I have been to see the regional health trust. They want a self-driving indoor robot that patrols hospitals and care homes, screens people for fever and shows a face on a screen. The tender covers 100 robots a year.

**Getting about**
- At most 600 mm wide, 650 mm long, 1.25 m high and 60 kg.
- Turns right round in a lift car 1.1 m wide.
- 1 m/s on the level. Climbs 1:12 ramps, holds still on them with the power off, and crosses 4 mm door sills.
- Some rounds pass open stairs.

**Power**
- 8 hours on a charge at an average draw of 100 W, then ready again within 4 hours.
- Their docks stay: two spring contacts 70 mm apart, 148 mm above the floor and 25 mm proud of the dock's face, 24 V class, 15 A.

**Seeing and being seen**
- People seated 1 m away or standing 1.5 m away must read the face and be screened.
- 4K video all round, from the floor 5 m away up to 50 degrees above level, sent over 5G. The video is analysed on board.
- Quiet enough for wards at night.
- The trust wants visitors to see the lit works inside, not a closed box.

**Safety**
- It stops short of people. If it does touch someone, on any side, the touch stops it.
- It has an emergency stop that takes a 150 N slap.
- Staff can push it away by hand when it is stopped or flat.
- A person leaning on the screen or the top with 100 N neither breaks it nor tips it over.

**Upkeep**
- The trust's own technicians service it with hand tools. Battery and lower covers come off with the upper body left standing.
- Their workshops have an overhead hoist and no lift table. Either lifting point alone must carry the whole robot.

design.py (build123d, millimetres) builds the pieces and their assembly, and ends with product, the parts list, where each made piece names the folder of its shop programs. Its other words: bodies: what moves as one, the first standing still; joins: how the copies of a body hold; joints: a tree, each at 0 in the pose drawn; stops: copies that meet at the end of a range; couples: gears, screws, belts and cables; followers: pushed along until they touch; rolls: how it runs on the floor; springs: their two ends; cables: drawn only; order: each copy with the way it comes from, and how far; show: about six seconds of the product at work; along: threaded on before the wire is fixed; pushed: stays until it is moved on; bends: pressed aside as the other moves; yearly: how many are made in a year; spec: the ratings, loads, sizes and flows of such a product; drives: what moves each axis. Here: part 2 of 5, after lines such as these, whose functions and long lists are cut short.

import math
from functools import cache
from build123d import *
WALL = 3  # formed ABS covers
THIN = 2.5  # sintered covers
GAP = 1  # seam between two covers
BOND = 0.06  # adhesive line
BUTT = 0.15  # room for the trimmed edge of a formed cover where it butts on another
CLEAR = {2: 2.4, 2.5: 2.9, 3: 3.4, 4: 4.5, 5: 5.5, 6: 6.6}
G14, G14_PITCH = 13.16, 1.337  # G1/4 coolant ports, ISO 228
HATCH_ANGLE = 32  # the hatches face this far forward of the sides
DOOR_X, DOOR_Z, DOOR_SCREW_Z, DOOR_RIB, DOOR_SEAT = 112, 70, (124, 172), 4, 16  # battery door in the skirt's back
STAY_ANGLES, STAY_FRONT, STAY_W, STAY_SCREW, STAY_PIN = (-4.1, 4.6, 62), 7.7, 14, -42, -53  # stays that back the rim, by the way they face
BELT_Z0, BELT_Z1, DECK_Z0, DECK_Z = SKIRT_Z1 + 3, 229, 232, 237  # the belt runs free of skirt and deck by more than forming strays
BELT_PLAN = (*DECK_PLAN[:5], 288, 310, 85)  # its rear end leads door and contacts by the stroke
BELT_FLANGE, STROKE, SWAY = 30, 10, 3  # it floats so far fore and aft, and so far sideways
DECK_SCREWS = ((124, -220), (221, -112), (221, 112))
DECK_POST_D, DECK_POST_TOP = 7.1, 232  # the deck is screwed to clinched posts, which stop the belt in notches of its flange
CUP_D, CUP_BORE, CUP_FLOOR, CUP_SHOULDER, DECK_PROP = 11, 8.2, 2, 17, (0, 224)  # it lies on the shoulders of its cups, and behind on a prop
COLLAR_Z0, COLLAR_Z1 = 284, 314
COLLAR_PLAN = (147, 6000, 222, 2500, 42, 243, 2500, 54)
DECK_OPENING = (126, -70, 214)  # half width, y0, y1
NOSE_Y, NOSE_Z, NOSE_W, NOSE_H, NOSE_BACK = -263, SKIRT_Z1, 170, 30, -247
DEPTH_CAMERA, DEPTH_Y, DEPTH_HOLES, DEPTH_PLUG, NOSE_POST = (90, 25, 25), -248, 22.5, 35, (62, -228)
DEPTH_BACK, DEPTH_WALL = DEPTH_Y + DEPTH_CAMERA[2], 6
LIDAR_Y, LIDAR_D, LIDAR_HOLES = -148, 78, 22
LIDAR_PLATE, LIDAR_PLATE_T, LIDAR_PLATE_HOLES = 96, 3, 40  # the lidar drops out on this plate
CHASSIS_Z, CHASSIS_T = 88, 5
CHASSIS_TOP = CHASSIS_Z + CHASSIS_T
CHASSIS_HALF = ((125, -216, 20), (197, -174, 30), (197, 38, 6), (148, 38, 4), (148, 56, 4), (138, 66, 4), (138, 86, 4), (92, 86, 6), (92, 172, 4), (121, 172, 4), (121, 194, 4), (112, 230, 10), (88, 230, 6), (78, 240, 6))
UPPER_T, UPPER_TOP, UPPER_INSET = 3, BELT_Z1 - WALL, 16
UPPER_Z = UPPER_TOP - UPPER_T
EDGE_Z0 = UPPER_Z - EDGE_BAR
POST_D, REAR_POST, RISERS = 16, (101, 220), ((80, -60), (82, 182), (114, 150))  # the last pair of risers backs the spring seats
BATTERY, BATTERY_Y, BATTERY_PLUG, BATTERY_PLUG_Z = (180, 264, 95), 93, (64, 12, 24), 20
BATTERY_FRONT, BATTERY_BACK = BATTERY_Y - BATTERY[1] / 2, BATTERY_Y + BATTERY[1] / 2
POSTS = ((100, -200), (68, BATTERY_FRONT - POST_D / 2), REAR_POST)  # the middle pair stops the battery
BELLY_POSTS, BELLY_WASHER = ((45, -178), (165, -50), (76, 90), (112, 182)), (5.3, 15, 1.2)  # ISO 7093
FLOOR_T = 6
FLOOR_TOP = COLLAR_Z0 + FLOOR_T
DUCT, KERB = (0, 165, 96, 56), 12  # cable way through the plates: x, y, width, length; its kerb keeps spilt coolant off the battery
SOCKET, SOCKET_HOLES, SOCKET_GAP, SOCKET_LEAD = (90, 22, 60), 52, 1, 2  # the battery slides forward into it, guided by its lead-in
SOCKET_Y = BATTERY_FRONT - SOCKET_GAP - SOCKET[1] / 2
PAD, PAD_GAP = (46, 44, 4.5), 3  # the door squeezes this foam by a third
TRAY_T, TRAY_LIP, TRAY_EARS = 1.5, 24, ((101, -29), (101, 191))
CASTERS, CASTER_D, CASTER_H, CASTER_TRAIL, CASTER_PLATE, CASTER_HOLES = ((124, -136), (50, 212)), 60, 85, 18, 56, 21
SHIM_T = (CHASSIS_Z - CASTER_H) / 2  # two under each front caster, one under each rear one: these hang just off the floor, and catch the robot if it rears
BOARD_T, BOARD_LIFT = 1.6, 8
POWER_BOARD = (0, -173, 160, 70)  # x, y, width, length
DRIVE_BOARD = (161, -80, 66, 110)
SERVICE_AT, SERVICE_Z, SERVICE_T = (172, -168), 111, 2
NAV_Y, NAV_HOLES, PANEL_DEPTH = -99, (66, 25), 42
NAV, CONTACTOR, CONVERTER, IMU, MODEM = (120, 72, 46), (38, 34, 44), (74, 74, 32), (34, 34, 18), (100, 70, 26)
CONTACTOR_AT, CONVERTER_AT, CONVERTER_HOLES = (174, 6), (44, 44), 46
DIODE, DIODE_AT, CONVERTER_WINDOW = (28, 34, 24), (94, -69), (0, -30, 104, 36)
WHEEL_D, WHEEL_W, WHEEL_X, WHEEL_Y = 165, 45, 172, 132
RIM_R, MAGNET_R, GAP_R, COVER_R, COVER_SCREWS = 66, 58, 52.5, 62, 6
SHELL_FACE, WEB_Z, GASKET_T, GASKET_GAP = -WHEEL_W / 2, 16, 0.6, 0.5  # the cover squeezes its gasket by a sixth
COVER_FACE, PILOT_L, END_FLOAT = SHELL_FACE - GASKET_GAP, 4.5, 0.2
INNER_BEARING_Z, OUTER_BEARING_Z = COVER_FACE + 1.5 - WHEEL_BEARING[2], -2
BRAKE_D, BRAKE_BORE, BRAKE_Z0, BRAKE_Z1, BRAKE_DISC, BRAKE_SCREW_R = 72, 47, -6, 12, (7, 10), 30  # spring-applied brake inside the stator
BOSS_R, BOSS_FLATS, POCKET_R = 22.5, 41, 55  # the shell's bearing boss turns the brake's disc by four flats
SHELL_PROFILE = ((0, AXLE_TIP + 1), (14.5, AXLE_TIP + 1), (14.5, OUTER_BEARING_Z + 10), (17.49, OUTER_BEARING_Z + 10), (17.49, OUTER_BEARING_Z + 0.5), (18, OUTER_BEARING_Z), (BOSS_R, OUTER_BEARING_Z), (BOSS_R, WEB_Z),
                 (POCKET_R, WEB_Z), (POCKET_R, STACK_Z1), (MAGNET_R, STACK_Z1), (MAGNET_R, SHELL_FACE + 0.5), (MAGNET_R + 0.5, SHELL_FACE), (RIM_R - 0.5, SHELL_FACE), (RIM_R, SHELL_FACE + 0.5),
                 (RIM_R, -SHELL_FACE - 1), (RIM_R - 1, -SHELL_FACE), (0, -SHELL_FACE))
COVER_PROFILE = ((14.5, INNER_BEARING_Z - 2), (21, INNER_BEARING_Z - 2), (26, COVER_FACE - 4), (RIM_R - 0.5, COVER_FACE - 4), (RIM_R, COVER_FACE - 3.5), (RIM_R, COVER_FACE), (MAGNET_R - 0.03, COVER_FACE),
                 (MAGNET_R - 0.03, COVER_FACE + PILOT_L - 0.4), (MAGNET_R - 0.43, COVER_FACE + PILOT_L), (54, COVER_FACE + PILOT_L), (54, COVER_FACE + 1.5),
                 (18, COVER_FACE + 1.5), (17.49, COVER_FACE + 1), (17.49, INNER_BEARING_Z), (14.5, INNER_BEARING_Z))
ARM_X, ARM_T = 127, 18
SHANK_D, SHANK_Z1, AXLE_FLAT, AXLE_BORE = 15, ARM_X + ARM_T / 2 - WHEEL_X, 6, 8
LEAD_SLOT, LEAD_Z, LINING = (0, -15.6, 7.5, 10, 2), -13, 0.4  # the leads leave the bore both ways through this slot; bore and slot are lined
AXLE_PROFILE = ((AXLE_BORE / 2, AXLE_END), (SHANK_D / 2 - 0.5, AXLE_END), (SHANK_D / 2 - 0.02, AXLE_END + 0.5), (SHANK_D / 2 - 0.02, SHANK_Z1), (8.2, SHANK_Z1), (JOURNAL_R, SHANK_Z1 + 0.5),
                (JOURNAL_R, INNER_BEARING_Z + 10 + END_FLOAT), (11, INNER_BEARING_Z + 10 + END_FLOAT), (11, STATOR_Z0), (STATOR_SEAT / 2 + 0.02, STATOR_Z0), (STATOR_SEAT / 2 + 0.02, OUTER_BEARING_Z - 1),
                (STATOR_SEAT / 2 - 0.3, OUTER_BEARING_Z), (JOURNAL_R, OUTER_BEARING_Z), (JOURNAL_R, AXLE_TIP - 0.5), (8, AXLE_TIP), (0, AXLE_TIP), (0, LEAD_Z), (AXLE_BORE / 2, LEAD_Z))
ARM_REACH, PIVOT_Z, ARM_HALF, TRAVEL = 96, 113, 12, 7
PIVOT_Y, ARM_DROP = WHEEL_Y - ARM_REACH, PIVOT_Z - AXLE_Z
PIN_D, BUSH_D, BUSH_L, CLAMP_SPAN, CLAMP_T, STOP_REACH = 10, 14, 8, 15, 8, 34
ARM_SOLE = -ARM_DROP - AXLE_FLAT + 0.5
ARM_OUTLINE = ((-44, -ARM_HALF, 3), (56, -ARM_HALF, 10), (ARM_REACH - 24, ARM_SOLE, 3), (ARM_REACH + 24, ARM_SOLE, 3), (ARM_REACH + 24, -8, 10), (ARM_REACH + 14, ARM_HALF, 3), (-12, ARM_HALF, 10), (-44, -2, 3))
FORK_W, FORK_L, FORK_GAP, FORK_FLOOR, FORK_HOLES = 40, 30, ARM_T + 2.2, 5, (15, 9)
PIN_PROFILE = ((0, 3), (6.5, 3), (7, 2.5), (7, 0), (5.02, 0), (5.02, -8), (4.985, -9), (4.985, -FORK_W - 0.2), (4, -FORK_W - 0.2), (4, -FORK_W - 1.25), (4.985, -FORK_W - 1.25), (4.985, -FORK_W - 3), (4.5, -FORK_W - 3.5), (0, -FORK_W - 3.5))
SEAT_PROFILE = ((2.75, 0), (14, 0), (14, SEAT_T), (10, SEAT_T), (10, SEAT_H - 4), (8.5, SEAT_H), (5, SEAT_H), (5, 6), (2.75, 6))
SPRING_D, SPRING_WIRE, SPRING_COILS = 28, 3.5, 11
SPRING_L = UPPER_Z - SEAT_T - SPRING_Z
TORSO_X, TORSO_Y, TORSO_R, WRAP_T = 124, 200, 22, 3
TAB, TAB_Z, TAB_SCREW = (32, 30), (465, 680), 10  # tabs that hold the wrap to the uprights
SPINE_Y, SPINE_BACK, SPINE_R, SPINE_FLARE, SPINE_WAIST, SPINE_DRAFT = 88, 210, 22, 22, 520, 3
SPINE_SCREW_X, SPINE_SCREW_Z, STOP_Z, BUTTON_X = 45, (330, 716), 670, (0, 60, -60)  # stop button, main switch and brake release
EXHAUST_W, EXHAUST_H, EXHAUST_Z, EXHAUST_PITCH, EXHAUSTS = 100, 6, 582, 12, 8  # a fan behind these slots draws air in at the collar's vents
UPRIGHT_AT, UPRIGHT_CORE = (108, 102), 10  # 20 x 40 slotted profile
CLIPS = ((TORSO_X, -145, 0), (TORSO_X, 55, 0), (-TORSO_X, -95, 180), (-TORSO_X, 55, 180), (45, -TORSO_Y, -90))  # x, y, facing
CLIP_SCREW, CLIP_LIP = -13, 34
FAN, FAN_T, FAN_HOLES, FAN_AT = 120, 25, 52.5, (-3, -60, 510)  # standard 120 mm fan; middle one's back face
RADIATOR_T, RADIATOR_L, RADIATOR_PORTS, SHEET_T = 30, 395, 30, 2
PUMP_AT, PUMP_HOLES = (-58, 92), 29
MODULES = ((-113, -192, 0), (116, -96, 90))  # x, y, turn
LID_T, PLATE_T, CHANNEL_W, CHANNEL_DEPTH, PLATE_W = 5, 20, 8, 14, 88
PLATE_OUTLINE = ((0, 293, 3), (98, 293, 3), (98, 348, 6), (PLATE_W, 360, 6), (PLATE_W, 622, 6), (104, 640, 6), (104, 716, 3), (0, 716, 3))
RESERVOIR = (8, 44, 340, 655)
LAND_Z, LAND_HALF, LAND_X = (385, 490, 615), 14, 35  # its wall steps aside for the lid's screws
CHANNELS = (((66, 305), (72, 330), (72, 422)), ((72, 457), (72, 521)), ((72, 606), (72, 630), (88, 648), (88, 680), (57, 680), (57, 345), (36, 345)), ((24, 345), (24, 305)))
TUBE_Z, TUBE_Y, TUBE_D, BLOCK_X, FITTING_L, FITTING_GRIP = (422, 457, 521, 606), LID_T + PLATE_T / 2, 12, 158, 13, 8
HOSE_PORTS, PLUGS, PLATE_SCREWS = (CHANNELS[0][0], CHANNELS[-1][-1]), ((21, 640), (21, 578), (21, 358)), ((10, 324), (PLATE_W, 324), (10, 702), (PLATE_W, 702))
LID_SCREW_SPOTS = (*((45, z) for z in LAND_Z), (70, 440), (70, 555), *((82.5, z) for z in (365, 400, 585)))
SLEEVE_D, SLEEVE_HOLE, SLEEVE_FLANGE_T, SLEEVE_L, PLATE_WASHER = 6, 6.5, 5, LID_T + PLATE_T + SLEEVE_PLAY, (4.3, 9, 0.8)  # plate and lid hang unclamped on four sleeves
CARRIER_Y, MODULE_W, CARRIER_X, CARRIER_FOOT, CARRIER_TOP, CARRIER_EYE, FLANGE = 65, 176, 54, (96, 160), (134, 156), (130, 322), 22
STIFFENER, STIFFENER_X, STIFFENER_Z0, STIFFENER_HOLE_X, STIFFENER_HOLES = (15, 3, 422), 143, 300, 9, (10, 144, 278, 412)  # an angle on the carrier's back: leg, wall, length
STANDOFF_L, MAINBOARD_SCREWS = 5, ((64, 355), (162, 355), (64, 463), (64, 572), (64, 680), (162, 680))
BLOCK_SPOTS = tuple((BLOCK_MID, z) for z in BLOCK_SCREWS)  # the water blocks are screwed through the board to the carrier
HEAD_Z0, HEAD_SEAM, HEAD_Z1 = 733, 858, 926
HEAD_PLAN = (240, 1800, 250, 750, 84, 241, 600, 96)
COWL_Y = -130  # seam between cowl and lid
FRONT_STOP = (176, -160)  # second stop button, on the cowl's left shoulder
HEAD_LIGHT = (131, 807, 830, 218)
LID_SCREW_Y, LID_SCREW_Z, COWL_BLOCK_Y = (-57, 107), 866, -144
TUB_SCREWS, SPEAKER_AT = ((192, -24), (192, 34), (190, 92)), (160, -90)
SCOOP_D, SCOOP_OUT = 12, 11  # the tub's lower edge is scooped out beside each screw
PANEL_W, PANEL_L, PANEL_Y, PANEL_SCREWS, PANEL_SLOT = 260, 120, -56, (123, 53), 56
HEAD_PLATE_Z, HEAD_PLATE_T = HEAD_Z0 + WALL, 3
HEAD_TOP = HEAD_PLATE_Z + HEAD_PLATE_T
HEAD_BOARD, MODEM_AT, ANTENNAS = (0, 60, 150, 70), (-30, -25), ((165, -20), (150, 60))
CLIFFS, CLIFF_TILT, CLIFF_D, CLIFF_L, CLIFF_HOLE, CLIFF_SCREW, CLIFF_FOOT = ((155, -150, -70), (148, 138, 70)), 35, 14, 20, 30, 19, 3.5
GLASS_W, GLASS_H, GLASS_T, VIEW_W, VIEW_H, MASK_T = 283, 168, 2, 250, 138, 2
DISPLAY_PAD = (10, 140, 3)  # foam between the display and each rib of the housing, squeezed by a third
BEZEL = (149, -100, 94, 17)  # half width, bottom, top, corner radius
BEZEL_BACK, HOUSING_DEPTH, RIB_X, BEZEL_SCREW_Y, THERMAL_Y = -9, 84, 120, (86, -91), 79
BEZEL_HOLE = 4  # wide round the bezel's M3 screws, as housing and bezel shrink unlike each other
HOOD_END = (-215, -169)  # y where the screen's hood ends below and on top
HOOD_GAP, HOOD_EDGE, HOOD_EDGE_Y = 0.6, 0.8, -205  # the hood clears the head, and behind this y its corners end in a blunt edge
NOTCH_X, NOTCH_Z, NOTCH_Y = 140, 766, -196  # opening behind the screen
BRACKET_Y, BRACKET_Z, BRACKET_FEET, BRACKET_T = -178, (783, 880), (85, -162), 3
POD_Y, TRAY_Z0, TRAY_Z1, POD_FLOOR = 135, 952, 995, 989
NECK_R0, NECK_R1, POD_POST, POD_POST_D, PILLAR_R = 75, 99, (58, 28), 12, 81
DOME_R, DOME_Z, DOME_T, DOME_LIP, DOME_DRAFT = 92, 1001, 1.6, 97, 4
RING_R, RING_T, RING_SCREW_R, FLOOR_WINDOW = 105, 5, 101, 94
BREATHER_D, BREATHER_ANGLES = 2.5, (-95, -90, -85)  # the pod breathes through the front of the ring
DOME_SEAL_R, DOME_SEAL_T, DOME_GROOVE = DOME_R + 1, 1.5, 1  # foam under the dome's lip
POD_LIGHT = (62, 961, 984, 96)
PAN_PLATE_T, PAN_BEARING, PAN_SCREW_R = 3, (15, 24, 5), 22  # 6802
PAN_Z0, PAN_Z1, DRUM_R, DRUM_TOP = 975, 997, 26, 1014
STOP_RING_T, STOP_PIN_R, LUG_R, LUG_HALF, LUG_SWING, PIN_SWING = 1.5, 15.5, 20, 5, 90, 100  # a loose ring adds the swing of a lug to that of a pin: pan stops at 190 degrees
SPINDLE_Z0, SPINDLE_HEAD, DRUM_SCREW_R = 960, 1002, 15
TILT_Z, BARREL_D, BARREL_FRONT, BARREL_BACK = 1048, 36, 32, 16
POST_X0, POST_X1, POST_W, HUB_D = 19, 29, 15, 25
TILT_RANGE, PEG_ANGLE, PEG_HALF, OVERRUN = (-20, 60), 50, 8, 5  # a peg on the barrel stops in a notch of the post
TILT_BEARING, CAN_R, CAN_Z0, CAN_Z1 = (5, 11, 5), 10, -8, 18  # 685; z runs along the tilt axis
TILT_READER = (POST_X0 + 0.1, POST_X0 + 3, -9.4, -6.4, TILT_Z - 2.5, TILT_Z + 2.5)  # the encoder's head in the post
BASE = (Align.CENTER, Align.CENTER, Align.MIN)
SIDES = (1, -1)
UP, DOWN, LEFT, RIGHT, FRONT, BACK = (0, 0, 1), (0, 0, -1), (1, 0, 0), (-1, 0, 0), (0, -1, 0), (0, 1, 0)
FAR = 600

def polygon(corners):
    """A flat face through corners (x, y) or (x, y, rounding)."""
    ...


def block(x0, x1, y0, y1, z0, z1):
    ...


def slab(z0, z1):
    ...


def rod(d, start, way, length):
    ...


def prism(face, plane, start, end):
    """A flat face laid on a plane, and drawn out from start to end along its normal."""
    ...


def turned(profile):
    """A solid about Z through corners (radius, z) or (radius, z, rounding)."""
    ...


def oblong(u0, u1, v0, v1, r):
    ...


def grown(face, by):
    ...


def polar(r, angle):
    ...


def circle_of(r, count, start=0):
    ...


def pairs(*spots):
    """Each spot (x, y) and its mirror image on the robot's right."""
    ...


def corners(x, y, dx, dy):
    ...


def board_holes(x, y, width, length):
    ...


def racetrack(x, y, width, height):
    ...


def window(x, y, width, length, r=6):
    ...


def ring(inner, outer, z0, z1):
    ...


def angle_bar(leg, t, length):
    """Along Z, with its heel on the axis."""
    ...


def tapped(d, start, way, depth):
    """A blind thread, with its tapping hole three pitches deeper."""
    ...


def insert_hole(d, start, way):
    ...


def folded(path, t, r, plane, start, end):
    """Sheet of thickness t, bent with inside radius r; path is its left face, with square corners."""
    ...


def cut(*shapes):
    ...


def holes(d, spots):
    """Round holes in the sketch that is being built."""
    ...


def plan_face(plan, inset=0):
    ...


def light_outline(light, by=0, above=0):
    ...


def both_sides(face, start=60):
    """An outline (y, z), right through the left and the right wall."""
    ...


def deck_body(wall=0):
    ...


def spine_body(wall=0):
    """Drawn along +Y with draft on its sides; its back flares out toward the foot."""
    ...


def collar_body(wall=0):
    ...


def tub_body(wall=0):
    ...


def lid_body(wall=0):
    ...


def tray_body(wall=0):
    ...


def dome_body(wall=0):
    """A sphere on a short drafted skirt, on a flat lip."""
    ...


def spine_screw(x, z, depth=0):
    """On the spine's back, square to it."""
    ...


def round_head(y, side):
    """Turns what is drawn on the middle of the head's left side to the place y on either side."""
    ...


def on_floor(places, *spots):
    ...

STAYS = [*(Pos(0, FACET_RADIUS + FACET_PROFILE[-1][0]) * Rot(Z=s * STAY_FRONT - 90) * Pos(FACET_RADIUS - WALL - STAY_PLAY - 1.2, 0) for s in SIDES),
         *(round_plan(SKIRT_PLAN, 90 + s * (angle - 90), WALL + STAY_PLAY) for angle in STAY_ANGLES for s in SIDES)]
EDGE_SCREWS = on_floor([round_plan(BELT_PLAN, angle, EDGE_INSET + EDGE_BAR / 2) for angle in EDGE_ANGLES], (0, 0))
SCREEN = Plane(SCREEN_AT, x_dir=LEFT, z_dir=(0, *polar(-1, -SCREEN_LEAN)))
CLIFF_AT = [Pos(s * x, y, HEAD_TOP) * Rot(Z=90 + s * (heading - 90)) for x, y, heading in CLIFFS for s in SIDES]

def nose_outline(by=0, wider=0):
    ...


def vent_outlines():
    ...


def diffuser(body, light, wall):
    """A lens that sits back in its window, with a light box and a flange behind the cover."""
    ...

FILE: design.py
def deck_opening():
    return oblong(-DECK_OPENING[0], DECK_OPENING[0], *DECK_OPENING[1:], 20)


@cache
def make_left_deck():
    """The halves butt on the middle line, and each slides out sideways from under the torso"""
    with BuildPart() as part:
        add(deck_body() & block(BUTT, FAR, -FAR, FAR, DECK_Z0, FAR))
        cut(deck_body(WALL))
        cut(prism(deck_opening(), Plane.XY, COLLAR_Z0 - 6, FAR), rod(LIDAR_D + 8, (0, LIDAR_Y, BELT_Z1), UP, 20))
        cut(*(rod(CUP_D, (*spot, DECK_Z0), UP, 30) for spot in DECK_SCREWS))
    return part.part


def make_right_deck():
    return make_left_deck().mirror(Plane.YZ)


@cache
def make_deck_cup():
    """Bonded in a hole of the deck, which lies on its shoulder; its floor is screwed to a deck post."""
    r, shoulder, top = CUP_D / 2 - BOND, DECK_Z - WALL - BOND - DECK_POST_TOP, DECK_Z - DECK_POST_TOP
    return lathed([(CLEAR[4] / 2, 0), (CUP_SHOULDER / 2, 0), (CUP_SHOULDER / 2, shoulder), (r, shoulder), (r, top), (CUP_BORE / 2, top), (CUP_BORE / 2, CUP_FLOOR), (CLEAR[4] / 2, CUP_FLOOR)])


@cache
def make_left_slope_cup():
    """A deck cup whose shoulder and rim follow the deck's slope."""
    foot = Vector(*DECK_SCREWS[-1], DECK_POST_TOP)
    with BuildPart() as part:
        add(rod(CUP_SHOULDER, foot, UP, 20) & deck_body(WALL + BOND))
        add(rod(CUP_D - 2 * BOND, foot, UP, 20) & deck_body())
        cut(rod(CLEAR[4], foot, UP, 20), rod(CUP_BORE, foot + (0, 0, CUP_FLOOR), UP, 20))
    return part.part


def make_right_slope_cup():
    return make_left_slope_cup().mirror(Plane.YZ)


@cache
def make_collar():
    with BuildPart() as part:
        add(collar_body() & slab(COLLAR_Z0, FAR))
        cut(collar_body(WALL))
        cut(prism(collar_opening(), Plane.XY, COLLAR_Z1 - 6, FAR))
        cut(*(hole for outline in vent_outlines() for hole in both_sides(outline, TORSO_X)))
    return part.part


def collar_opening():
    x, y, r, inner = TORSO_X - WRAP_T, TORSO_Y - WRAP_T, TORSO_R - WRAP_T, TORSO_X - 12
    return polygon([(x, -y, r), (x, 130, 10), (inner, 226, 26), (-inner, 226, 26), (-x, 130, 10), (-x, -y, r)])


@cache
def make_lidar_ring():
    """Stands on the upper plate; its groove carries both halves of the deck."""
    r, low, high = LIDAR_D / 2, DECK_Z - WALL - UPPER_TOP, DECK_Z + 0.5 - UPPER_TOP
    with BuildPart() as part:
        add(turned([(r + 0.5, 0), (r + 8, 0), (r + 8, low - 0.5), (r + 7, low), (r + 3, low), (r + 3, high), (r + 8, high), (r + 7, high + 4.5, 2), (r + 0.5, high + 4.5)]))
    return part.part


@cache
def make_nose_bezel():
    """Rims the nose window. It is bonded in the belt and moves with it, clear of the depth camera."""
    width, high, _ = DEPTH_CAMERA
    with BuildPart() as part:
        add(prism(nose_outline(), Plane.XZ, -NOSE_BACK, -NOSE_Y))
        fillet(part.edges().group_by(Axis.Y)[0], 2)
        cut(prism(nose_outline(-4.5), Plane.XZ, -NOSE_Y - 3, FAR), prism(nose_outline(-7), Plane.XZ, 0, FAR))
        cut(prism(window(0, NOSE_Z, width + 2 * SWAY + 2, high + 2, 3), Plane.XZ, 0, STROKE + 0.5 - DEPTH_Y))
    return part.part


@cache
def make_camera_bracket():
    """Hangs from the edge rails and holds the depth camera by its back."""
    with BuildPart() as part:
        add(prism(window(0, NOSE_Z, 2 * NOSE_POST[0], DEPTH_CAMERA[1], 3), Plane.XZ, -DEPTH_BACK - DEPTH_WALL, -DEPTH_BACK))
        add([prism(oblong(x - 5, x + 5, y - 5, DEPTH_BACK + DEPTH_WALL, 3), Plane.XY, NOSE_Z - 8, EDGE_Z0) for x, y in pairs(NOSE_POST)])
        cut(*(rod(CLEAR[3], (s * DEPTH_HOLES, DEPTH_BACK, NOSE_Z), BACK, DEPTH_WALL) for s in SIDES), rod(13, (DEPTH_PLUG, DEPTH_BACK, NOSE_Z), BACK, DEPTH_WALL))
        cut(*(rod(4, (*spot, EDGE_Z0), DOWN, 9) for spot in pairs(NOSE_POST)))
    return part.part


@cache
def make_nose_window():
    with BuildPart() as part:
        with BuildSketch():
            SlotOverall(NOSE_W - 9.6, NOSE_H - 9.6)
        extrude(amount=2)
    return part.part


# ---------------------------------------------------------------- torso covers


@cache
def make_wrap():
    """Stands on the collar, and slides off forward once the spine cover and four screws are off."""
    back = SPINE_Y - GAP / 2
    with BuildPart() as part:
        add(folded([(TORSO_X, back), (TORSO_X, -TORSO_Y), (-TORSO_X, -TORSO_Y), (-TORSO_X, back)], WRAP_T, TORSO_R - WRAP_T, Plane.XY, COLLAR_Z1, HEAD_Z0 - GAP))
    return part.part


@cache
def make_wrap_tab():
    with BuildPart() as part:
        with BuildSketch():
            RectangleRounded(*TAB, 3)
        extrude(amount=WRAP_T)
        with Locations((TAB_SCREW, 0, WRAP_T)):
            CounterSinkHole(CLEAR[3] / 2, 3.4, counter_sink_angle=90)
    return part.part


@cache
def make_wrap_clip():
    """Carries the collar; its lip backs the wrap's foot from inside; x = 0 is the wrap's outer face."""
    top = COLLAR_Z1 - WALL - BOND - FLOOR_TOP
    with BuildPart() as part:
        with BuildSketch(Plane.XZ):
            Polygon((-19, 0), (8, 0), (8, top), (-WRAP_T - 0.3, top), (-WRAP_T - 0.3, CLIP_LIP - 2), (-WRAP_T - 1.5, CLIP_LIP), (-7, CLIP_LIP), (-7, 4), (-19, 4), align=None)
        extrude(amount=11, both=True)
        with Locations((CLIP_SCREW, 0)):
            Hole(CLEAR[4] / 2)
    return part.part


EXHAUST_SCREWS = corners(0, EXHAUST_Z, FAN_HOLES, FAN_HOLES)


def exhaust_outlines():
    return [racetrack(0, EXHAUST_Z + (k - (EXHAUSTS - 1) / 2) * EXHAUST_PITCH, EXHAUST_W, EXHAUST_H) for k in range(EXHAUSTS)]


@cache
def make_spine_cover():
    with BuildPart() as part:
        add(spine_body() & block(-FAR, FAR, SPINE_Y + GAP / 2, FAR, COLLAR_Z1 + GAP / 2, HEAD_Z0 - GAP / 2))
        cut(spine_body(WALL))
        cut(*(prism(outline, Plane.XZ, -FAR, -150) for outline in exhaust_outlines()), *(rod(22.4, (x, 150, STOP_Z), BACK, 100) for x in BUTTON_X))  # IEC 60947-5-1 22 mm holes
        cut(*(spine_screw(s * SPINE_SCREW_X, z) * rod(CLEAR[4], (0, 0, -8), UP, 16) for s in SIDES for z in SPINE_SCREW_Z), *(rod(CLEAR[4], (x, 150, z), BACK, 100) for x, z in EXHAUST_SCREWS))
    return part.part


SPINE_FEET = ((20, 206), (20, 188))  # lower and upper block


@cache
def make_lower_spine_block():
    z, (x, y) = SPINE_SCREW_Z[0], SPINE_FEET[0]
    with BuildPart() as part:
        add(block(-54, 54, y - 7, y + 18, FLOOR_TOP, FLOOR_TOP + 4))
        add(block(-54, 54, y + 8, y + 18, FLOOR_TOP, z + 8) & spine_body(WALL + 1).fuse(slab(0, COLLAR_Z1)))
        for s in SIDES:
            add(spine_screw(s * SPINE_SCREW_X, z, WALL) * rod(11, (0, 0, 0), DOWN, 10))
            cut(spine_screw(s * SPINE_SCREW_X, z, WALL) * insert_hole(4, (0, 0, 0), DOWN), rod(CLEAR[4], (s * x, y, FLOOR_TOP), UP, 4))
    return part.part


@cache
def make_upper_spine_block():
    z, (x, y), face = SPINE_SCREW_Z[1], SPINE_FEET[1], SPINE_BACK - WALL
    with BuildPart() as part:
        add(block(-54, 54, y - 6, face, z - 7, HEAD_Z0 - 1))
        add(block(-30, 30, y - 6, y + 6, z, HEAD_PLATE_Z))
        cut(block(-54, 54, y - 6, face - 10, z - 7, z + 9))
        for s in SIDES:
            cut(insert_hole(4, (s * SPINE_SCREW_X, face, z), FRONT), insert_hole(4, (s * x, y, HEAD_PLATE_Z), DOWN))
    return part.part


# ---------------------------------------------------------------- head covers


def tub_opening():
    x, y, r = TORSO_X - WRAP_T, TORSO_Y - WRAP_T, TORSO_R - WRAP_T
    return polygon([(x, -y, r), (x, 128, 8), (100, 140, 8), (100, 197, 8), (-100, 197, 8), (-100, 140, 8), (-x, 128, 8), (-x, -y, r)])


def tub_notch():
    return oblong(-NOTCH_X, NOTCH_X, NOTCH_Z, HEAD_SEAM + 20, 10)


def cowl_notch():
    return oblong(-NOTCH_X, NOTCH_X, -300, NOTCH_Y, 10)


SCOOPS = pairs(*((x + SCOOP_OUT, y) for x, y in TUB_SCREWS))
CLIFF_SPOTS, CLIFF_SCREWS = on_floor(CLIFF_AT, (0, 0)), on_floor(CLIFF_AT, (0, CLIFF_SCREW), (0, -CLIFF_SCREW))


def speaker_holes():
    return [(x + u, y + v) for x, y in pairs(SPEAKER_AT) for u, v in [(0, 0), *circle_of(11, 6)]]


@cache
def make_head_tub():
    with BuildPart() as part:
        add(tub_body() & slab(HEAD_Z0 - 1, HEAD_SEAM - GAP / 2))
        cut(tub_body(WALL))
        cut(prism(tub_opening(), Plane.XY, HEAD_Z0 - 1, HEAD_Z0 + 20), prism(tub_notch(), Plane.XZ, 150, FAR), *both_sides(light_outline(HEAD_LIGHT)))
        cut(*(rod(CLEAR[4], (*spot, HEAD_Z0 - 1), UP, 6) for spot in pairs(*TUB_SCREWS) + speaker_holes()), *(rod(CLIFF_HOLE, (*spot, HEAD_Z0 - 1), UP, 6) for spot in CLIFF_SPOTS))
        cut(*(rod(SCOOP_D, (*spot, HEAD_Z0 - 1), UP, 24) for spot in SCOOPS))
    return part.part


@cache
def make_head_cowl():
    """Bonded on the tub; the joint is filled before painting."""
    with BuildPart() as part:
        add(lid_body() & block(-FAR, FAR, -FAR, COWL_Y - GAP / 2, HEAD_SEAM - GAP / 2 + BUTT, HEAD_Z1 + 1))
        cut(lid_body(WALL), prism(cowl_notch(), Plane.XY, HEAD_SEAM - GAP, HEAD_Z1 + 1), rod(22.4, (*FRONT_STOP, HEAD_Z1 - 6), UP, 8))
    return part.part


LID_FACE = HEAD_PLAN[0] + 0.2  # where the lid's screws bear


@cache
def make_head_lid():
    with BuildPart() as part:
        add(lid_body() & block(-FAR, FAR, COWL_Y + GAP / 2, FAR, HEAD_SEAM + GAP / 2, HEAD_Z1 + 1))
        cut(lid_body(WALL), prism(window(0, PANEL_Y, PANEL_W + GAP, PANEL_L + GAP), Plane.XY, HEAD_Z1 - 6, HEAD_Z1 + 1))
        cut(*(round_head(y, s) * rod(CLEAR[3], (LID_FACE - 8, 0, LID_SCREW_Z), LEFT, 16) for y in LID_SCREW_Y for s in SIDES))
        cut(*(rod(CLEAR[5], (x, POD_Y + y, HEAD_Z1 - 6), UP, 8) for x, y in corners(0, 0, *POD_POST)), rod(24, (0, POD_Y, HEAD_Z1 - 6), UP, 8))
    return part.part


@cache
def make_seam_block():
    """Bonded in the tub; rises across the seam to take a screw of the lid, or to hold the cowl."""
    x = HEAD_PLAN[0]
    with BuildPart() as part:
        add(block(x - 12, x, -10, 10, HEAD_SEAM - 20, HEAD_SEAM) & tub_body(WALL + BOND))
        add(block(x - 12, x, -10, 10, HEAD_SEAM, LID_SCREW_Z + 8) & lid_body(WALL + BOND))
        cut(rod(4, (x, 0, LID_SCREW_Z), RIGHT, 14))
    return part.part


@cache
def make_top_panel():
    with BuildPart() as part:
        with BuildSketch():
            RectangleRounded(PANEL_W, PANEL_L, 5.5)
            with Locations((0, -PANEL_L / 2)):
                SlotOverall(PANEL_SLOT, 10, mode=Mode.SUBTRACT)
        extrude(amount=WALL)
        with Locations(*((x, y, WALL) for x, y in corners(0, 0, *PANEL_SCREWS))):
            CounterSinkHole(CLEAR[3] / 2, 3.4, counter_sink_angle=90)
    return part.part


@cache
def make_panel_frame():
    """Bonded under the lid, between its rails, with a rib round the opening; z = 0 carries the top panel."""
    opening = window(0, 4, PANEL_W - 30, PANEL_L - 22)
    with BuildPart() as part:
        add(prism(window(0, 2, PANEL_W + 20, PANEL_L + 16), Plane.XY, -3, -BOND))
        add(prism(grown(opening, THIN), Plane.XY, -12, -3))
        add([rod(10, (*spot, 0), DOWN, 8) for spot in corners(0, 0, *PANEL_SCREWS)])
        cut(prism(opening, Plane.XY, -12, 0), rod(4, (0, 2 - PANEL_L / 2, 0), DOWN, 4))
        cut(*(insert_hole(3, (*spot, 0), DOWN) for spot in corners(0, 0, *PANEL_SCREWS)))
    return part.part


@cache
def make_head_diffuser():
    return diffuser(tub_body, HEAD_LIGHT, WALL)


def bezel_outline(by=0):
    half, low, high, r = BEZEL
    return oblong(-half - by, half + by, low - by, high + by, r + by)


@cache
def make_screen_housing():
    """A hood that saddles the head's front, with two ribs whose bosses reach back to the bracket."""
    with BuildPart() as part:
        add(prism(bezel_outline(), SCREEN, -HOUSING_DEPTH, BEZEL_BACK))
        cut(prism(bezel_outline(-THIN), SCREEN, -FAR, 0))
        cut(tub_body(-HOOD_GAP) & slab(0, HEAD_SEAM), lid_body(-HOOD_GAP) & slab(HEAD_SEAM, 2 * FAR), block(-FAR, FAR, HOOD_END[0], FAR, 0, HEAD_SEAM), block(-FAR, FAR, HOOD_END[1], FAR, 0, 2 * FAR))
        edge_z = HEAD_Z1 + HOOD_GAP + HOOD_EDGE
        hood_plan = (prism(bezel_outline(), SCREEN, -FAR, 0) & slab(0, edge_z)).faces().sort_by(Axis.Z)[-1]
        cut(block(-FAR, FAR, HOOD_EDGE_Y, FAR, HEAD_Z1, edge_z) - prism(hood_plan, Plane.XY, 0, -FAR))
        for s in SIDES:
            rib = polygon([(s * RIB_X - 6, BEZEL[1] + 1), (s * RIB_X + 6, BEZEL[1] + 1), (s * RIB_X + 6, BEZEL[2] - 1), (s * RIB_X - 6, BEZEL[2] - 1)])
            add(prism(rib, SCREEN, BEZEL_BACK - 4, BEZEL_BACK))
            for z in BRACKET_Z:
                add(rod(11, (s * RIB_X, BRACKET_Y, z), FRONT, 120) & prism(rib.scale(3), SCREEN, -FAR, BEZEL_BACK - 1).fuse(prism(bezel_outline(), SCREEN, -FAR, BEZEL_BACK - 1)))
                cut(insert_hole(4, (s * RIB_X, BRACKET_Y, z), FRONT))
            cut(*(SCREEN * rod(BEZEL_HOLE, (s * RIB_X, v, BEZEL_BACK), DOWN, 5) for v in BEZEL_SCREW_Y))
    return part.part


@cache
def make_screen_bezel():
    with BuildPart() as part:
        add(prism(bezel_outline(), Plane.XY, BEZEL_BACK, 2))
        fillet(part.edges().group_by(Axis.Z)[-1], 4)
        cut(prism(window(0, 0, GLASS_W + 0.6, GLASS_H + 0.6, 4), Plane.XY, -MASK_T, 3), prism(window(0, -2, 268, 158, 2), Plane.XY, -20, 0))
        cut(block(-7, 7, 0, THERMAL_Y + 5, -20, 0), *(rod(4, (s * RIB_X, v, BEZEL_BACK), UP, 5) for s in SIDES for v in BEZEL_SCREW_Y))
    return part.part


@cache
def make_screen_mask():
    with BuildPart() as part:
        with BuildSketch():
            RectangleRounded(GLASS_W, GLASS_H, 4)
            RectangleRounded(VIEW_W, VIEW_H, 1, mode=Mode.SUBTRACT)
            holes(4, [(0, THERMAL_Y)])  # the thermal imager's pupil
        extrude(amount=MASK_T)
    return part.part


@cache
def make_screen_glass():
    with BuildPart() as part:
        with BuildSketch():
            RectangleRounded(GLASS_W, GLASS_H, 4)
            holes(6, [(0, THERMAL_Y)])  # polycarbonate would blind the thermal imager
        extrude(amount=GLASS_T)
    return part.part


@cache
def make_display_pad():
    with BuildPart() as part:
        Box(*DISPLAY_PAD, align=BASE)
    return part.part


# ---------------------------------------------------------------- pod covers

PILLARS = corners(0, 0, *polar(PILLAR_R, 65))
RING_SCREWS, BREATHERS = circle_of(RING_SCREW_R, 4, 45), [polar(RING_SCREW_R, angle) for angle in BREATHER_ANGLES]
PAN_PLATE_Z = POD_FLOOR - PAN_PLATE_T


@cache
def make_pod_neck():
    with BuildPart() as part:
        add(turned([(12, HEAD_Z1), (NECK_R0, HEAD_Z1), (NECK_R1, TRAY_Z0), (NECK_R1 - 4, TRAY_Z0), (NECK_R0 - 1, HEAD_Z1 + 3), (12, HEAD_Z1 + 3)]))
        add([rod(10, (*spot, TRAY_Z0), DOWN, 24) & turned([(0, HEAD_Z1), (NECK_R0 - 1, HEAD_Z1), (NECK_R1 - 1, TRAY_Z0), (0, TRAY_Z0)]) for spot in PILLARS])
        cut(*(insert_hole(3, (*spot, TRAY_Z0), DOWN) for spot in PILLARS), *(rod(CLEAR[5], (*spot, HEAD_Z1), UP, 3) for spot in corners(0, 0, *POD_POST)))
    return part.part


@cache
def make_pod_tray():
    with BuildPart() as part:
        add(tray_body())
        cut(tray_body(THIN))
        add([rod(9, (*spot, TRAY_Z0 + 1), UP, PAN_PLATE_Z - TRAY_Z0 - 1) for spot in PILLARS])
        add([rod(7, (*spot, TRAY_Z1 - 1), DOWN, 6) for spot in RING_SCREWS])
        add(ring(DOME_R - 2, DOME_R, POD_FLOOR, TRAY_Z1 - 1))
        cut(rod(2 * DOME_R - 4, (0, 0, POD_FLOOR), UP, 10), rod(148, (0, 0, TRAY_Z0), UP, 5), *both_sides(light_outline(POD_LIGHT), 98))
        cut(*(rod(CLEAR[3], (*spot, TRAY_Z0), UP, 40) for spot in PILLARS), *(insert_hole(2, (*spot, TRAY_Z1), DOWN) for spot in RING_SCREWS))
        cut(ring(DOME_SEAL_R - 0.3, DOME_LIP + 0.3, TRAY_Z1 - DOME_GROOVE, TRAY_Z1), *(rod(BREATHER_D, (*spot, TRAY_Z1), DOWN, THIN + 1) for spot in BREATHERS))
    return part.part


@cache
def make_dome_seal():
    with BuildPart() as part:
        with BuildSketch():
            Circle(DOME_LIP)
            holes(2 * DOME_SEAL_R, [(0, 0)])
        extrude(amount=DOME_SEAL_T)
    return part.part


@cache
def make_pod_diffuser():
    return diffuser(tray_body, POD_LIGHT, THIN)


@cache
def make_pod_floor():
    with BuildPart() as part:
        with BuildSketch():
            Circle(DOME_R - 2.5)
            RectangleRounded(FLOOR_WINDOW, FLOOR_WINDOW, 1, mode=Mode.SUBTRACT)
            holes(CLEAR[3], PILLARS)
        extrude(amount=2)
    return part.part

@cache
def make_dome():
    with BuildPart() as part:
        add(dome_body() & rod(2 * DOME_LIP, (0, 0, TRAY_Z1), UP, FAR))
        cut(dome_body(DOME_T))
    return part.part


@cache
def make_dome_ring():
    with BuildPart() as part:
        add(turned([(DOME_R + 1, DOME_T), (DOME_LIP + 0.6, DOME_T), (DOME_LIP + 0.6, 0), (RING_R, 0), (RING_R, RING_T, 1.5), (DOME_R + 1, RING_T)]))
        with Locations(*((*spot, RING_T) for spot in RING_SCREWS)):
            CounterBoreHole(CLEAR[2] / 2, 2.1, 2)
        with Locations(*BREATHERS):
            Hole(BREATHER_D / 2)
    return part.part


DRUM_SCREWS = circle_of(DRUM_SCREW_R, 3, 60)


def sector(x0, x1, r0, r1, first, last):
    """Part of a ring about X, between two angles from +Y."""
    return Solid.revolve(Rot(X=first) * oblong(x0, x1, r0, r1, 0), last - first, Axis.X)


def tilt_reader(by=0):
    return block(*(v + s * by for v, s in zip(TILT_READER, 3 * (-1, 1))))


@cache
def make_pan_drum():
    """Drum and camera post in one; the lead runs down inside the post."""
    z0, hub = PAN_Z1 + 1, Plane.YZ.shift_origin((0, 0, TILT_Z))
    with BuildPart() as part:
        add(turned([(0, z0), (DRUM_R, z0), (DRUM_R - 1.5, DRUM_TOP, 2), (0, DRUM_TOP)]))
        add(prism(oblong(POST_X0, POST_X1, -POST_W / 2, POST_W / 2, 3), Plane.XY, z0, TILT_Z))
        add(rod(HUB_D, (POST_X0, 0, TILT_Z), LEFT, POST_X1 - POST_X0))
        cut(rod(2 * DRUM_R - 7, (0, 0, z0), UP, DRUM_TOP - z0 - 2))
        add([rod(7, (*spot, SPINDLE_HEAD + 1), UP, DRUM_TOP - SPINDLE_HEAD - 2) for spot in DRUM_SCREWS])
        cut(block(POST_X0 + 2, POST_X1 - 1.5, -4, 4, z0 + 4, TILT_Z), rod(10.2, hub.origin, LEFT, FAR), rod(HUB_D - 5, (POST_X0 + 3, 0, TILT_Z), LEFT, FAR))
        add(Rot(Z=180 - LUG_HALF) * Solid.revolve(Plane.XZ * oblong(LUG_R, DRUM_R - 2.5, PAN_Z1 + 0.3, PAN_Z1 + 3.5, 0), 2 * LUG_HALF, Axis.Z))
        cut(*(insert_hole(2, (*spot, SPINDLE_HEAD + 1), UP) for spot in DRUM_SCREWS), tilt_reader(0.1))
        cut(Pos(0, 0, TILT_Z) * sector(POST_X0, POST_X0 + 1.8, CAN_R - 0.3, HUB_D, PEG_ANGLE - PEG_HALF - TILT_RANGE[1] - OVERRUN, PEG_ANGLE + PEG_HALF - TILT_RANGE[0] + OVERRUN))
    return part.part


@cache
def make_post_cap():
    with BuildPart() as part:
        add(turned([(0, 0), (HUB_D / 2 - 4, 0), (HUB_D / 2 - 4, -1), (HUB_D / 2 - 2.7, -1), (HUB_D / 2 - 2.7, 0), (HUB_D / 2, 0), (HUB_D / 2, 1.6, 1), (0, 1.6)]))
    return part.part


@cache
def make_barrel():
    """The camera's tube, along Y about the tilt axis, with a cross bore for the tilt motor."""
    r, along = BARREL_D / 2, Rot(X=90)
    with BuildPart() as part:
        add(along * turned([(0, -BARREL_BACK), (r, -BARREL_BACK, 5), (r, BARREL_FRONT - 8), (0, BARREL_FRONT - 8)]))
        cut(along * turned([(0, 1.8 - BARREL_BACK), (r - 1.8, 1.8 - BARREL_BACK, 3), (r - 1.8, BARREL_FRONT), (0, BARREL_FRONT)]))
        add(rod(2 * CAN_R + 3.4, (4, 0, 0), LEFT, CAN_Z1 - 4))
        add(sector(CAN_Z1 - 1, POST_X0 + 1.3, CAN_R + 0.2, CAN_R + 1.6, PEG_ANGLE - PEG_HALF, PEG_ANGLE + PEG_HALF))
        cut(rod(2 * CAN_R + 0.2, (CAN_Z0 - 1, 0, 0), LEFT, FAR))
    return part.part


@cache
def make_lens_ring():
    r = BARREL_D / 2
    with BuildPart() as part:
        add(turned([(12.1, -4), (r - 2, -4), (r - 2, 0), (r, 0), (r, 6, 1), (r - 3, 8), (12.1, 8)]))
    return part.part


# ---------------------------------------------------------------- frame

SERVICE = [Pos(s * SERVICE_AT[0], SERVICE_AT[1], CHASSIS_TOP) * Rot(Z=s * (90 - HATCH_ANGLE)) for s in SIDES]
SERVICE_HOLES = pairs((21, 15))
PIVOT_HOLES = [spot for s in SIDES for spot in corners(s * ARM_X, PIVOT_Y, *FORK_HOLES)]
CASTER_SCREWS = [spot for x, y in pairs(*CASTERS) for spot in corners(x, y, CASTER_HOLES, CASTER_HOLES)]
TRAY_HOLES = pairs(*TRAY_EARS)
BASE_BOARD_HOLES = board_holes(*POWER_BOARD) + pairs(*board_holes(*DRIVE_BOARD))
UNIT_SCREWS = [*corners(0, NAV_Y, *NAV_HOLES), *pairs((SOCKET_HOLES, SOCKET_Y)), *((x, y + s * 23) for x, y in (*pairs(CONTACTOR_AT), DIODE_AT) for s in SIDES),
               *on_floor(SERVICE, *SERVICE_HOLES)]
CHASSIS_TAPS = {3: BASE_BOARD_HOLES, 4: UNIT_SCREWS + TRAY_HOLES, 5: CASTER_SCREWS + pairs(*BELLY_POSTS)}


@cache
def make_chassis():
    with BuildPart() as part:
        with BuildSketch():
            add(polygon([*CHASSIS_HALF, *((-x, y, r) for x, y, r in CHASSIS_HALF[::-1])]))
            add(window(0, 48, 110, 140, 12), mode=Mode.SUBTRACT)
            holes(CLEAR[6], pairs(*POSTS))
            holes(CLEAR[5], PIVOT_HOLES)
            for d, spots in CHASSIS_TAPS.items():
                holes(d, spots)
        extrude(amount=CHASSIS_T)
    return part.part


@cache
def make_caster_shim():
    with BuildPart() as part:
        with BuildSketch():
            RectangleRounded(CASTER_PLATE, CASTER_PLATE, 6)
            holes(CLEAR[5], corners(0, 0, CASTER_HOLES, CASTER_HOLES))
        extrude(amount=SHIM_T)
    return part.part


CONVERTER_SCREWS = [(x, y + s * CONVERTER_HOLES) for x, y in pairs(CONVERTER_AT) for s in SIDES]
LIDAR_SCREWS, LIDAR_PLATE_SCREWS = (corners(0, LIDAR_Y, half, half) for half in (LIDAR_HOLES, LIDAR_PLATE_HOLES))
STAY_SCREWS = on_floor(STAYS, (STAY_SCREW, 0))
CLINCH = {4: (5.4, 7.9), 5: (6.4, 8.7)}  # shank and body of self-clinching nuts
STANDOFF_D = {3: 4.2, 4: DECK_POST_D}  # self-clinching standoffs
RAIL_HOLES = pairs(NOSE_POST, *EDGE_SCREWS)


@cache
def make_upper_plate():
    with BuildPart() as part:
        with BuildSketch():
            add(plan_face(BELT_PLAN, UPPER_INSET))
            add([window(*DUCT), window(*CONVERTER_WINDOW), *(window(x, y, 50, 130, 12) for x, y in pairs((185, -10)))], mode=Mode.SUBTRACT)
            add([window(x, y, CONVERTER[0] + 1, CONVERTER[1] + 1, 3) for x, y in pairs(CONVERTER_AT)], mode=Mode.SUBTRACT)
            holes(CLEAR[6], [*pairs(*POSTS, *RISERS), DECK_PROP])
            holes(CLEAR[4], STAY_SCREWS + on_floor(STAYS, (STAY_PIN, 0)))
            holes(LIDAR_D + 4, [(0, LIDAR_Y)])
            holes(DECK_POST_D, pairs(*DECK_SCREWS))
            holes(CLINCH[4][0], CONVERTER_SCREWS + LIDAR_PLATE_SCREWS)
            holes(CLINCH[5][0], pairs((ARM_X, WHEEL_Y)))
        extrude(amount=UPPER_T)
        with Locations(*((*spot, UPPER_T) for spot in RAIL_HOLES)):
            CounterSinkHole(CLEAR[3] / 2, 3.4, counter_sink_angle=90)
    return part.part


@cache
def make_lidar_plate():
    with BuildPart() as part:
        with BuildSketch():
            add(window(0, LIDAR_Y, LIDAR_PLATE, LIDAR_PLATE, 8))
            holes(CLEAR[4], LIDAR_PLATE_SCREWS)
            holes(CLEAR[3], LIDAR_SCREWS)
            holes(20, [(0, LIDAR_Y)])
        extrude(amount=LIDAR_PLATE_T)
    return part.part


def pillar(d, length, screw):
    """A round bar, tapped at both ends."""
    with BuildPart() as part:
        Cylinder(d / 2, length, align=BASE)
        cut(tapped(screw, (0, 0, 0), UP, 3 * screw), tapped(screw, (0, 0, length), DOWN, 3 * screw))
    return part.part


POST_L, RISER_L, POD_POST_L, UPRIGHT_L = UPPER_Z - CHASSIS_TOP, COLLAR_Z0 - UPPER_TOP, HEAD_Z1 - WALL - HEAD_TOP, HEAD_PLATE_Z - FLOOR_TOP


@cache
def make_post():
    return pillar(POST_D, POST_L, 6)


@cache
def make_rear_post():
    with BuildPart() as part:
        add(make_post())
        cut(*(rod(5, (0, -POST_D, z - CHASSIS_TOP), BACK, 2 * POST_D) for z in DOOR_SCREW_Z))
    return part.part


@cache
def make_riser():
    return pillar(POST_D, RISER_L, 6)


DECK_PROP_L = RISER_L - GAP / 2 - WALL


@cache
def make_deck_prop():
    with BuildPart() as part:
        Cylinder(POST_D / 2, DECK_PROP_L, align=BASE)
        cut(tapped(6, (0, 0, 0), UP, 18))
    return part.part


@cache
def make_pod_post():
    return pillar(POD_POST_D, POD_POST_L, 5)


@cache
def make_battery_tray():
    """Guides the battery into its socket; the large holes clear the ends of screws in the chassis."""
    x, (front, rear) = BATTERY[0] / 2 + 1, (y for _, y in TRAY_EARS)
    with BuildPart() as part:
        add(folded([(-x, TRAY_LIP), (-x, TRAY_T), (x, TRAY_T), (x, TRAY_LIP)], TRAY_T, TRAY_T, Plane.XZ, 14 - rear, -14 - front))
        add(prism(oblong(4 - x, x - 4, front, BATTERY_BACK, 3), Plane.XY, 0, TRAY_T))
        add([prism(window(0, y, 2 * reach + 16, 18, 3), Plane.XY, 0, TRAY_T) for reach, y in TRAY_EARS])
        with Locations(*TRAY_HOLES):
            Hole(CLEAR[4] / 2)
        with Locations(*((u, v) for u, v in CHASSIS_TAPS[5] if v > front and abs(u) < x)):
            Hole(3.5)
    return part.part


@cache
def make_battery_pad():
    with BuildPart() as part:
        Box(*PAD, align=BASE)
    return part.part


@cache
def make_service_bracket():
    """Holds a fuse behind a hatch, in a 22 mm hole."""
    z = SERVICE_Z - CHASSIS_TOP + 2
    with BuildPart() as part:
        add(folded([(0, z + 16), (0, SERVICE_T), (22, SERVICE_T)], SERVICE_T, SERVICE_T, Plane.YZ, -28, 28))
        cut(rod(22.4, (0, 1, z), FRONT, 5), *(rod(CLEAR[4], (*spot, 0), UP, SERVICE_T) for spot in SERVICE_HOLES))
    return part.part


def circuit_board(size):
    with BuildPart() as part:
        with BuildSketch():
            Rectangle(*size[2:])
            holes(3.2, board_holes(0, 0, *size[2:]))
        extrude(amount=BOARD_T)
    return part.part


@cache
def make_power_board():
    return circuit_board(POWER_BOARD)


@cache
def make_drive_board():
    return circuit_board(DRIVE_BOARD)


@cache
def make_head_board():
    return circuit_board(HEAD_BOARD)


# ---------------------------------------------------------------- hub motor and suspension

COVER_HOLES = circle_of(COVER_R, COVER_SCREWS)
BRAKE_SCREWS, BRAKE_TERMINAL = circle_of(BRAKE_SCREW_R, 3, 0), polar(BRAKE_SCREW_R, -50)


@cache
def make_wheel_shell():
    """The motor's turning cup: rim, magnet seat, web, and the boss for outer bearing and brake disc."""
    with BuildPart() as part:
        add(turned(SHELL_PROFILE))
        cut(prism(window(0, 0, 3 * BOSS_R, 3 * BOSS_R, 0).cut(window(0, 0, BOSS_FLATS, BOSS_FLATS, 0)).faces()[0], Plane.XY, OUTER_BEARING_Z, WEB_Z))
        cut(*(tapped(4, (*spot, SHELL_FACE), UP, 10) for spot in COVER_HOLES))
    return part.part


@cache
def make_wheel_cover():
    with BuildPart() as part:
        add(turned(COVER_PROFILE))
        cut(*(rod(CLEAR[4], (*spot, COVER_FACE), DOWN, 10) for spot in COVER_HOLES))
    return part.part


@cache
def make_wheel_gasket():
    with BuildPart() as part:
        with BuildSketch():
            Circle(RIM_R)
            holes(2 * MAGNET_R + 0.4, [(0, 0)])
            holes(CLEAR[4], COVER_HOLES)
        extrude(amount=GASKET_T)
    return part.part


@cache
def make_axle():
    """Hollow for the motor's leads, with a flat on -Y for the clamp."""
    with BuildPart() as part:
        add(turned(AXLE_PROFILE))
        cut(block(-10, 10, -10, -AXLE_FLAT, SHANK_Z1 - ARM_T, SHANK_Z1), prism(window(*LEAD_SLOT), Plane.XZ, -15, 15))
    return part.part


def arm_outline():
    saddle = racetrack(0, 0, 3 * SHANK_D, SHANK_D).moved(Pos(ARM_REACH, -ARM_DROP - SHANK_D) * Rot(Z=90))
    return polygon(ARM_OUTLINE).cut(saddle).faces()[0]


ARM_TAPS = [(6, (ARM_REACH + s * CLAMP_SPAN, ARM_SOLE, 0), BACK, 14) for s in SIDES] + [(5, (ARM_REACH, ARM_HALF, 0), FRONT, 12)]


@cache
def make_swing_arm():
    with BuildPart() as part:
        with BuildSketch():
            add(arm_outline())
            holes(BUSH_D, [(0, 0)])
        extrude(amount=ARM_T / 2, both=True)
        cut(*(tapped(*hole) for hole in ARM_TAPS))
    return part.part


@cache
def make_axle_clamp():
    with BuildPart() as part:
        with BuildSketch():
            RectangleRounded(2 * CLAMP_SPAN + 18, ARM_T - 0.4, 3)
            holes(CLEAR[6], pairs((CLAMP_SPAN, 0)))
        extrude(amount=CLAMP_T)
    return part.part


FORK_PIN_Z = PIVOT_Z - CHASSIS_TOP
FORK_TAPS = [(5, (*spot, 0), UP, 10) for spot in corners(0, 0, *FORK_HOLES)]


@cache
def make_pivot_fork():
    with BuildPart() as part:
        Box(FORK_W, FORK_L, FORK_PIN_Z + 11, align=BASE)
        cut(block(-FORK_GAP / 2, FORK_GAP / 2, -FORK_L, FORK_L, FORK_FLOOR, FAR), rod(PIN_D, (-FORK_W, 0, FORK_PIN_Z), LEFT, 2 * FORK_W))
        cut(*(tapped(*hole) for hole in FORK_TAPS))
    return part.part


def lathed(profile):
    with BuildPart() as part:
        with BuildSketch(Plane.XZ):
            add(polygon(profile))
        revolve(axis=Axis.Z)
    return part.part


@cache
def make_pivot_pin():
    return lathed(PIN_PROFILE)


@cache
def make_spring_seat():
    return lathed(SEAT_PROFILE)


@cache
def make_spring():
    return lathed([(SPRING_D / 2 - SPRING_WIRE, 0), (SPRING_D / 2, 0), (SPRING_D / 2, SPRING_L), (SPRING_D / 2 - SPRING_WIRE, SPRING_L)])


# ---------------------------------------------------------------- torso

MODULE_AT = [Pos(x, y) * Rot(Z=turn) for x, y, turn in MODULES]
CLIP_AT = [Pos(x, y, FLOOR_TOP) * Rot(Z=turn) for x, y, turn in CLIPS]
UPRIGHT_SCREWS = pairs(*((UPRIGHT_AT[0], UPRIGHT_AT[1] + s * UPRIGHT_CORE) for s in SIDES))
RADIATOR_X = FAN_AT[0] - RADIATOR_T
RADIATOR_FEET, RADIATOR_HEAD = [(RADIATOR_X - 15, FAN_AT[1] + s * 8) for s in SIDES], (RADIATOR_X + 13, FAN_AT[1] - 6)
FAN_Z = [FAN_AT[2] + k * FAN for k in (-1, 0, 1)]
RADIATOR_SCREWS = [(FAN_AT[1] + s * FAN_HOLES, FAN_AT[2] + t * (FAN + FAN_HOLES)) for s in SIDES for t in SIDES]
PUMP_SCREWS = corners(*PUMP_AT, PUMP_HOLES, PUMP_HOLES)
STIFFENER_SCREWS = [(STIFFENER_X + STIFFENER_HOLE_X, STIFFENER_Z0 + z) for z in STIFFENER_HOLES]


CARRIER_FEET = on_floor(MODULE_AT, *((x, CARRIER_Y + 15) for x in CARRIER_FOOT))
CARRIER_HEADS = on_floor(MODULE_AT, *((x, CARRIER_Y + 15) for x in CARRIER_TOP))
CLIP_SCREWS = on_floor(CLIP_AT, (CLIP_SCREW, 0))
FLOOR_TAPS = CARRIER_FEET + CLIP_SCREWS + RADIATOR_FEET + PUMP_SCREWS + pairs(SPINE_FEET[0])


@cache
def make_floor_plate():
    """The torso's floor and the ceiling of the lidar slot."""
    with BuildPart() as part:
        with BuildSketch():
            add(plan_face(COLLAR_PLAN, 5.5))
            add(window(*DUCT), mode=Mode.SUBTRACT)
            holes(CLEAR[6], UPRIGHT_SCREWS + pairs(*RISERS))
            holes(4, FLOOR_TAPS)
        extrude(amount=FLOOR_T)
    return part.part


def upright_section():
    """20 x 40 profile with six 6 mm slots and two cores for M6."""
    slot = polygon([(-3, 11), (-3, 8.2), (-5.8, 8.2), (-5.8, 6.9), (-2.9, 4.2), (2.9, 4.2), (5.8, 6.9), (5.8, 8.2), (3, 8.2), (3, 11)])
    with BuildSketch() as sketch:
        RectangleRounded(20, 40, 1)
        add([Pos(0, s * UPRIGHT_CORE) * Rot(Z=turn) * slot for s in SIDES for turn in (90, 90 - 90 * s, -90)], mode=Mode.SUBTRACT)
        holes(5, [(0, s * UPRIGHT_CORE) for s in SIDES])
        add(polygon([(5.5, -2.3), (5.5, 2.3), (2.5, 5.2), (-2.5, 5.2), (-5.5, 2.3), (-5.5, -2.3), (-2.5, -5.2), (2.5, -5.2)]), mode=Mode.SUBTRACT)
    return sketch.face()


@cache
def make_upright():
    with BuildPart() as part:
        extrude(upright_section(), UPRIGHT_L, dir=UP)
        cut(*(rod(6, (0, s * UPRIGHT_CORE, z), way, 18) for s in SIDES for z, way in ((0, UP), (UPRIGHT_L, DOWN))))
    return part.part


@cache
def make_carrier():
    """The backbone of a computer module; its two arms hold the coolant plate."""
    t, y, z0, z1 = SHEET_T, CARRIER_Y, FLOOR_TOP, HEAD_PLATE_Z
    foot, top = CARRIER_FOOT[0] - 10, CARRIER_TOP[0] - 10
    outline = [(foot, z0), (MODULE_W, z0), (MODULE_W, z1), (top, z1), (top, z1 - 18, 3), (0, z1 - 18, 3), (0, 662, 3), (CARRIER_X, 662, 6),
               (CARRIER_X, 333, 6), (0, 333, 3), (0, 316, 3), (foot, 316, 3)]
    with BuildPart() as part:
        add(folded([(y + FLANGE, z0), (y, z0), (y, z1), (y + FLANGE, z1)], t, t, Plane.YZ, 0, MODULE_W))
        add(prism(polygon(outline), Plane.XZ, -FAR, 0), mode=Mode.INTERSECT)
        cut(*(rod(CLEAR[4], (x, y + 15, z0), UP, t) for x in CARRIER_FOOT), *(rod(CLINCH[4][0], (x, y + 15, z1), DOWN, t) for x in CARRIER_TOP))
        cut(*(rod(CLEAR[4], (x, y, z), BACK, t) for x, z in PLATE_SCREWS), *(rod(STANDOFF_D[3], (x, y, z), BACK, t) for x, z in MAINBOARD_SCREWS + BLOCK_SPOTS))
        cut(*(rod(CLEAR[3], (x, y, z), BACK, t) for x, z in STIFFENER_SCREWS), rod(24, (CARRIER_EYE[0], y, CARRIER_EYE[1]), BACK, t))
    return part.part


@cache
def make_stiffener():
    """Runs up the carrier's back, behind the water blocks."""
    with BuildPart() as part:
        add(angle_bar(*STIFFENER))
        cut(*(rod(3, (STIFFENER_HOLE_X, 0, z), BACK, STIFFENER[1]) for z in STIFFENER_HOLES))
    return part.part


def reservoir_outline():
    x0, x1, z0, z1 = RESERVOIR
    lands = [corner for z in LAND_Z for corner in ((x1, z - LAND_HALF, 8), (LAND_X, z, 6), (x1, z + LAND_HALF, 8))]
    return polygon([(x0, z0, 8), (x1, z0, 8), *lands, (x1, z1, 8), (x0, z1, 8)])


@cache
def make_coolant_plate():
    """Reservoir and channels, open toward the lid at z = 0; x is the module's, y is height."""
    with BuildPart() as part:
        with BuildSketch():
            add(polygon(PLATE_OUTLINE))
            holes(SLEEVE_HOLE, PLATE_SCREWS)
        extrude(amount=-PLATE_T)
        cut(prism(reservoir_outline(), Plane.XY, -CHANNEL_DEPTH, 0))
        for path in CHANNELS:
            for a, b in zip(path, path[1:]):
                leg = Vector(*b) - Vector(*a)
                cut(prism(racetrack(0, 0, leg.length + CHANNEL_W, CHANNEL_W), Plane((Vector(*a) + Vector(*b)) / 2, x_dir=leg, z_dir=UP), -CHANNEL_DEPTH, 0))
        for start, way, depth in coolant_ports():
            cut(rod(G14, start, way, 6), rod(11.8, start, way, depth), Solid.make_cone(5.9, 0, 3.5, Plane(start, z_dir=way).offset(depth)))
        cut(*(tapped(3, (*spot, 0), DOWN, 8) for spot in LID_SCREW_SPOTS))
    return part.part


TUBE_PORT_DEPTH, HOSE_PORT_DEPTH = 16, 12


def coolant_ports():
    return [((PLATE_W, z, -PLATE_T / 2), RIGHT, TUBE_PORT_DEPTH) for z in TUBE_Z] + [((x, z, -PLATE_T), UP, HOSE_PORT_DEPTH) for x, z in HOSE_PORTS]
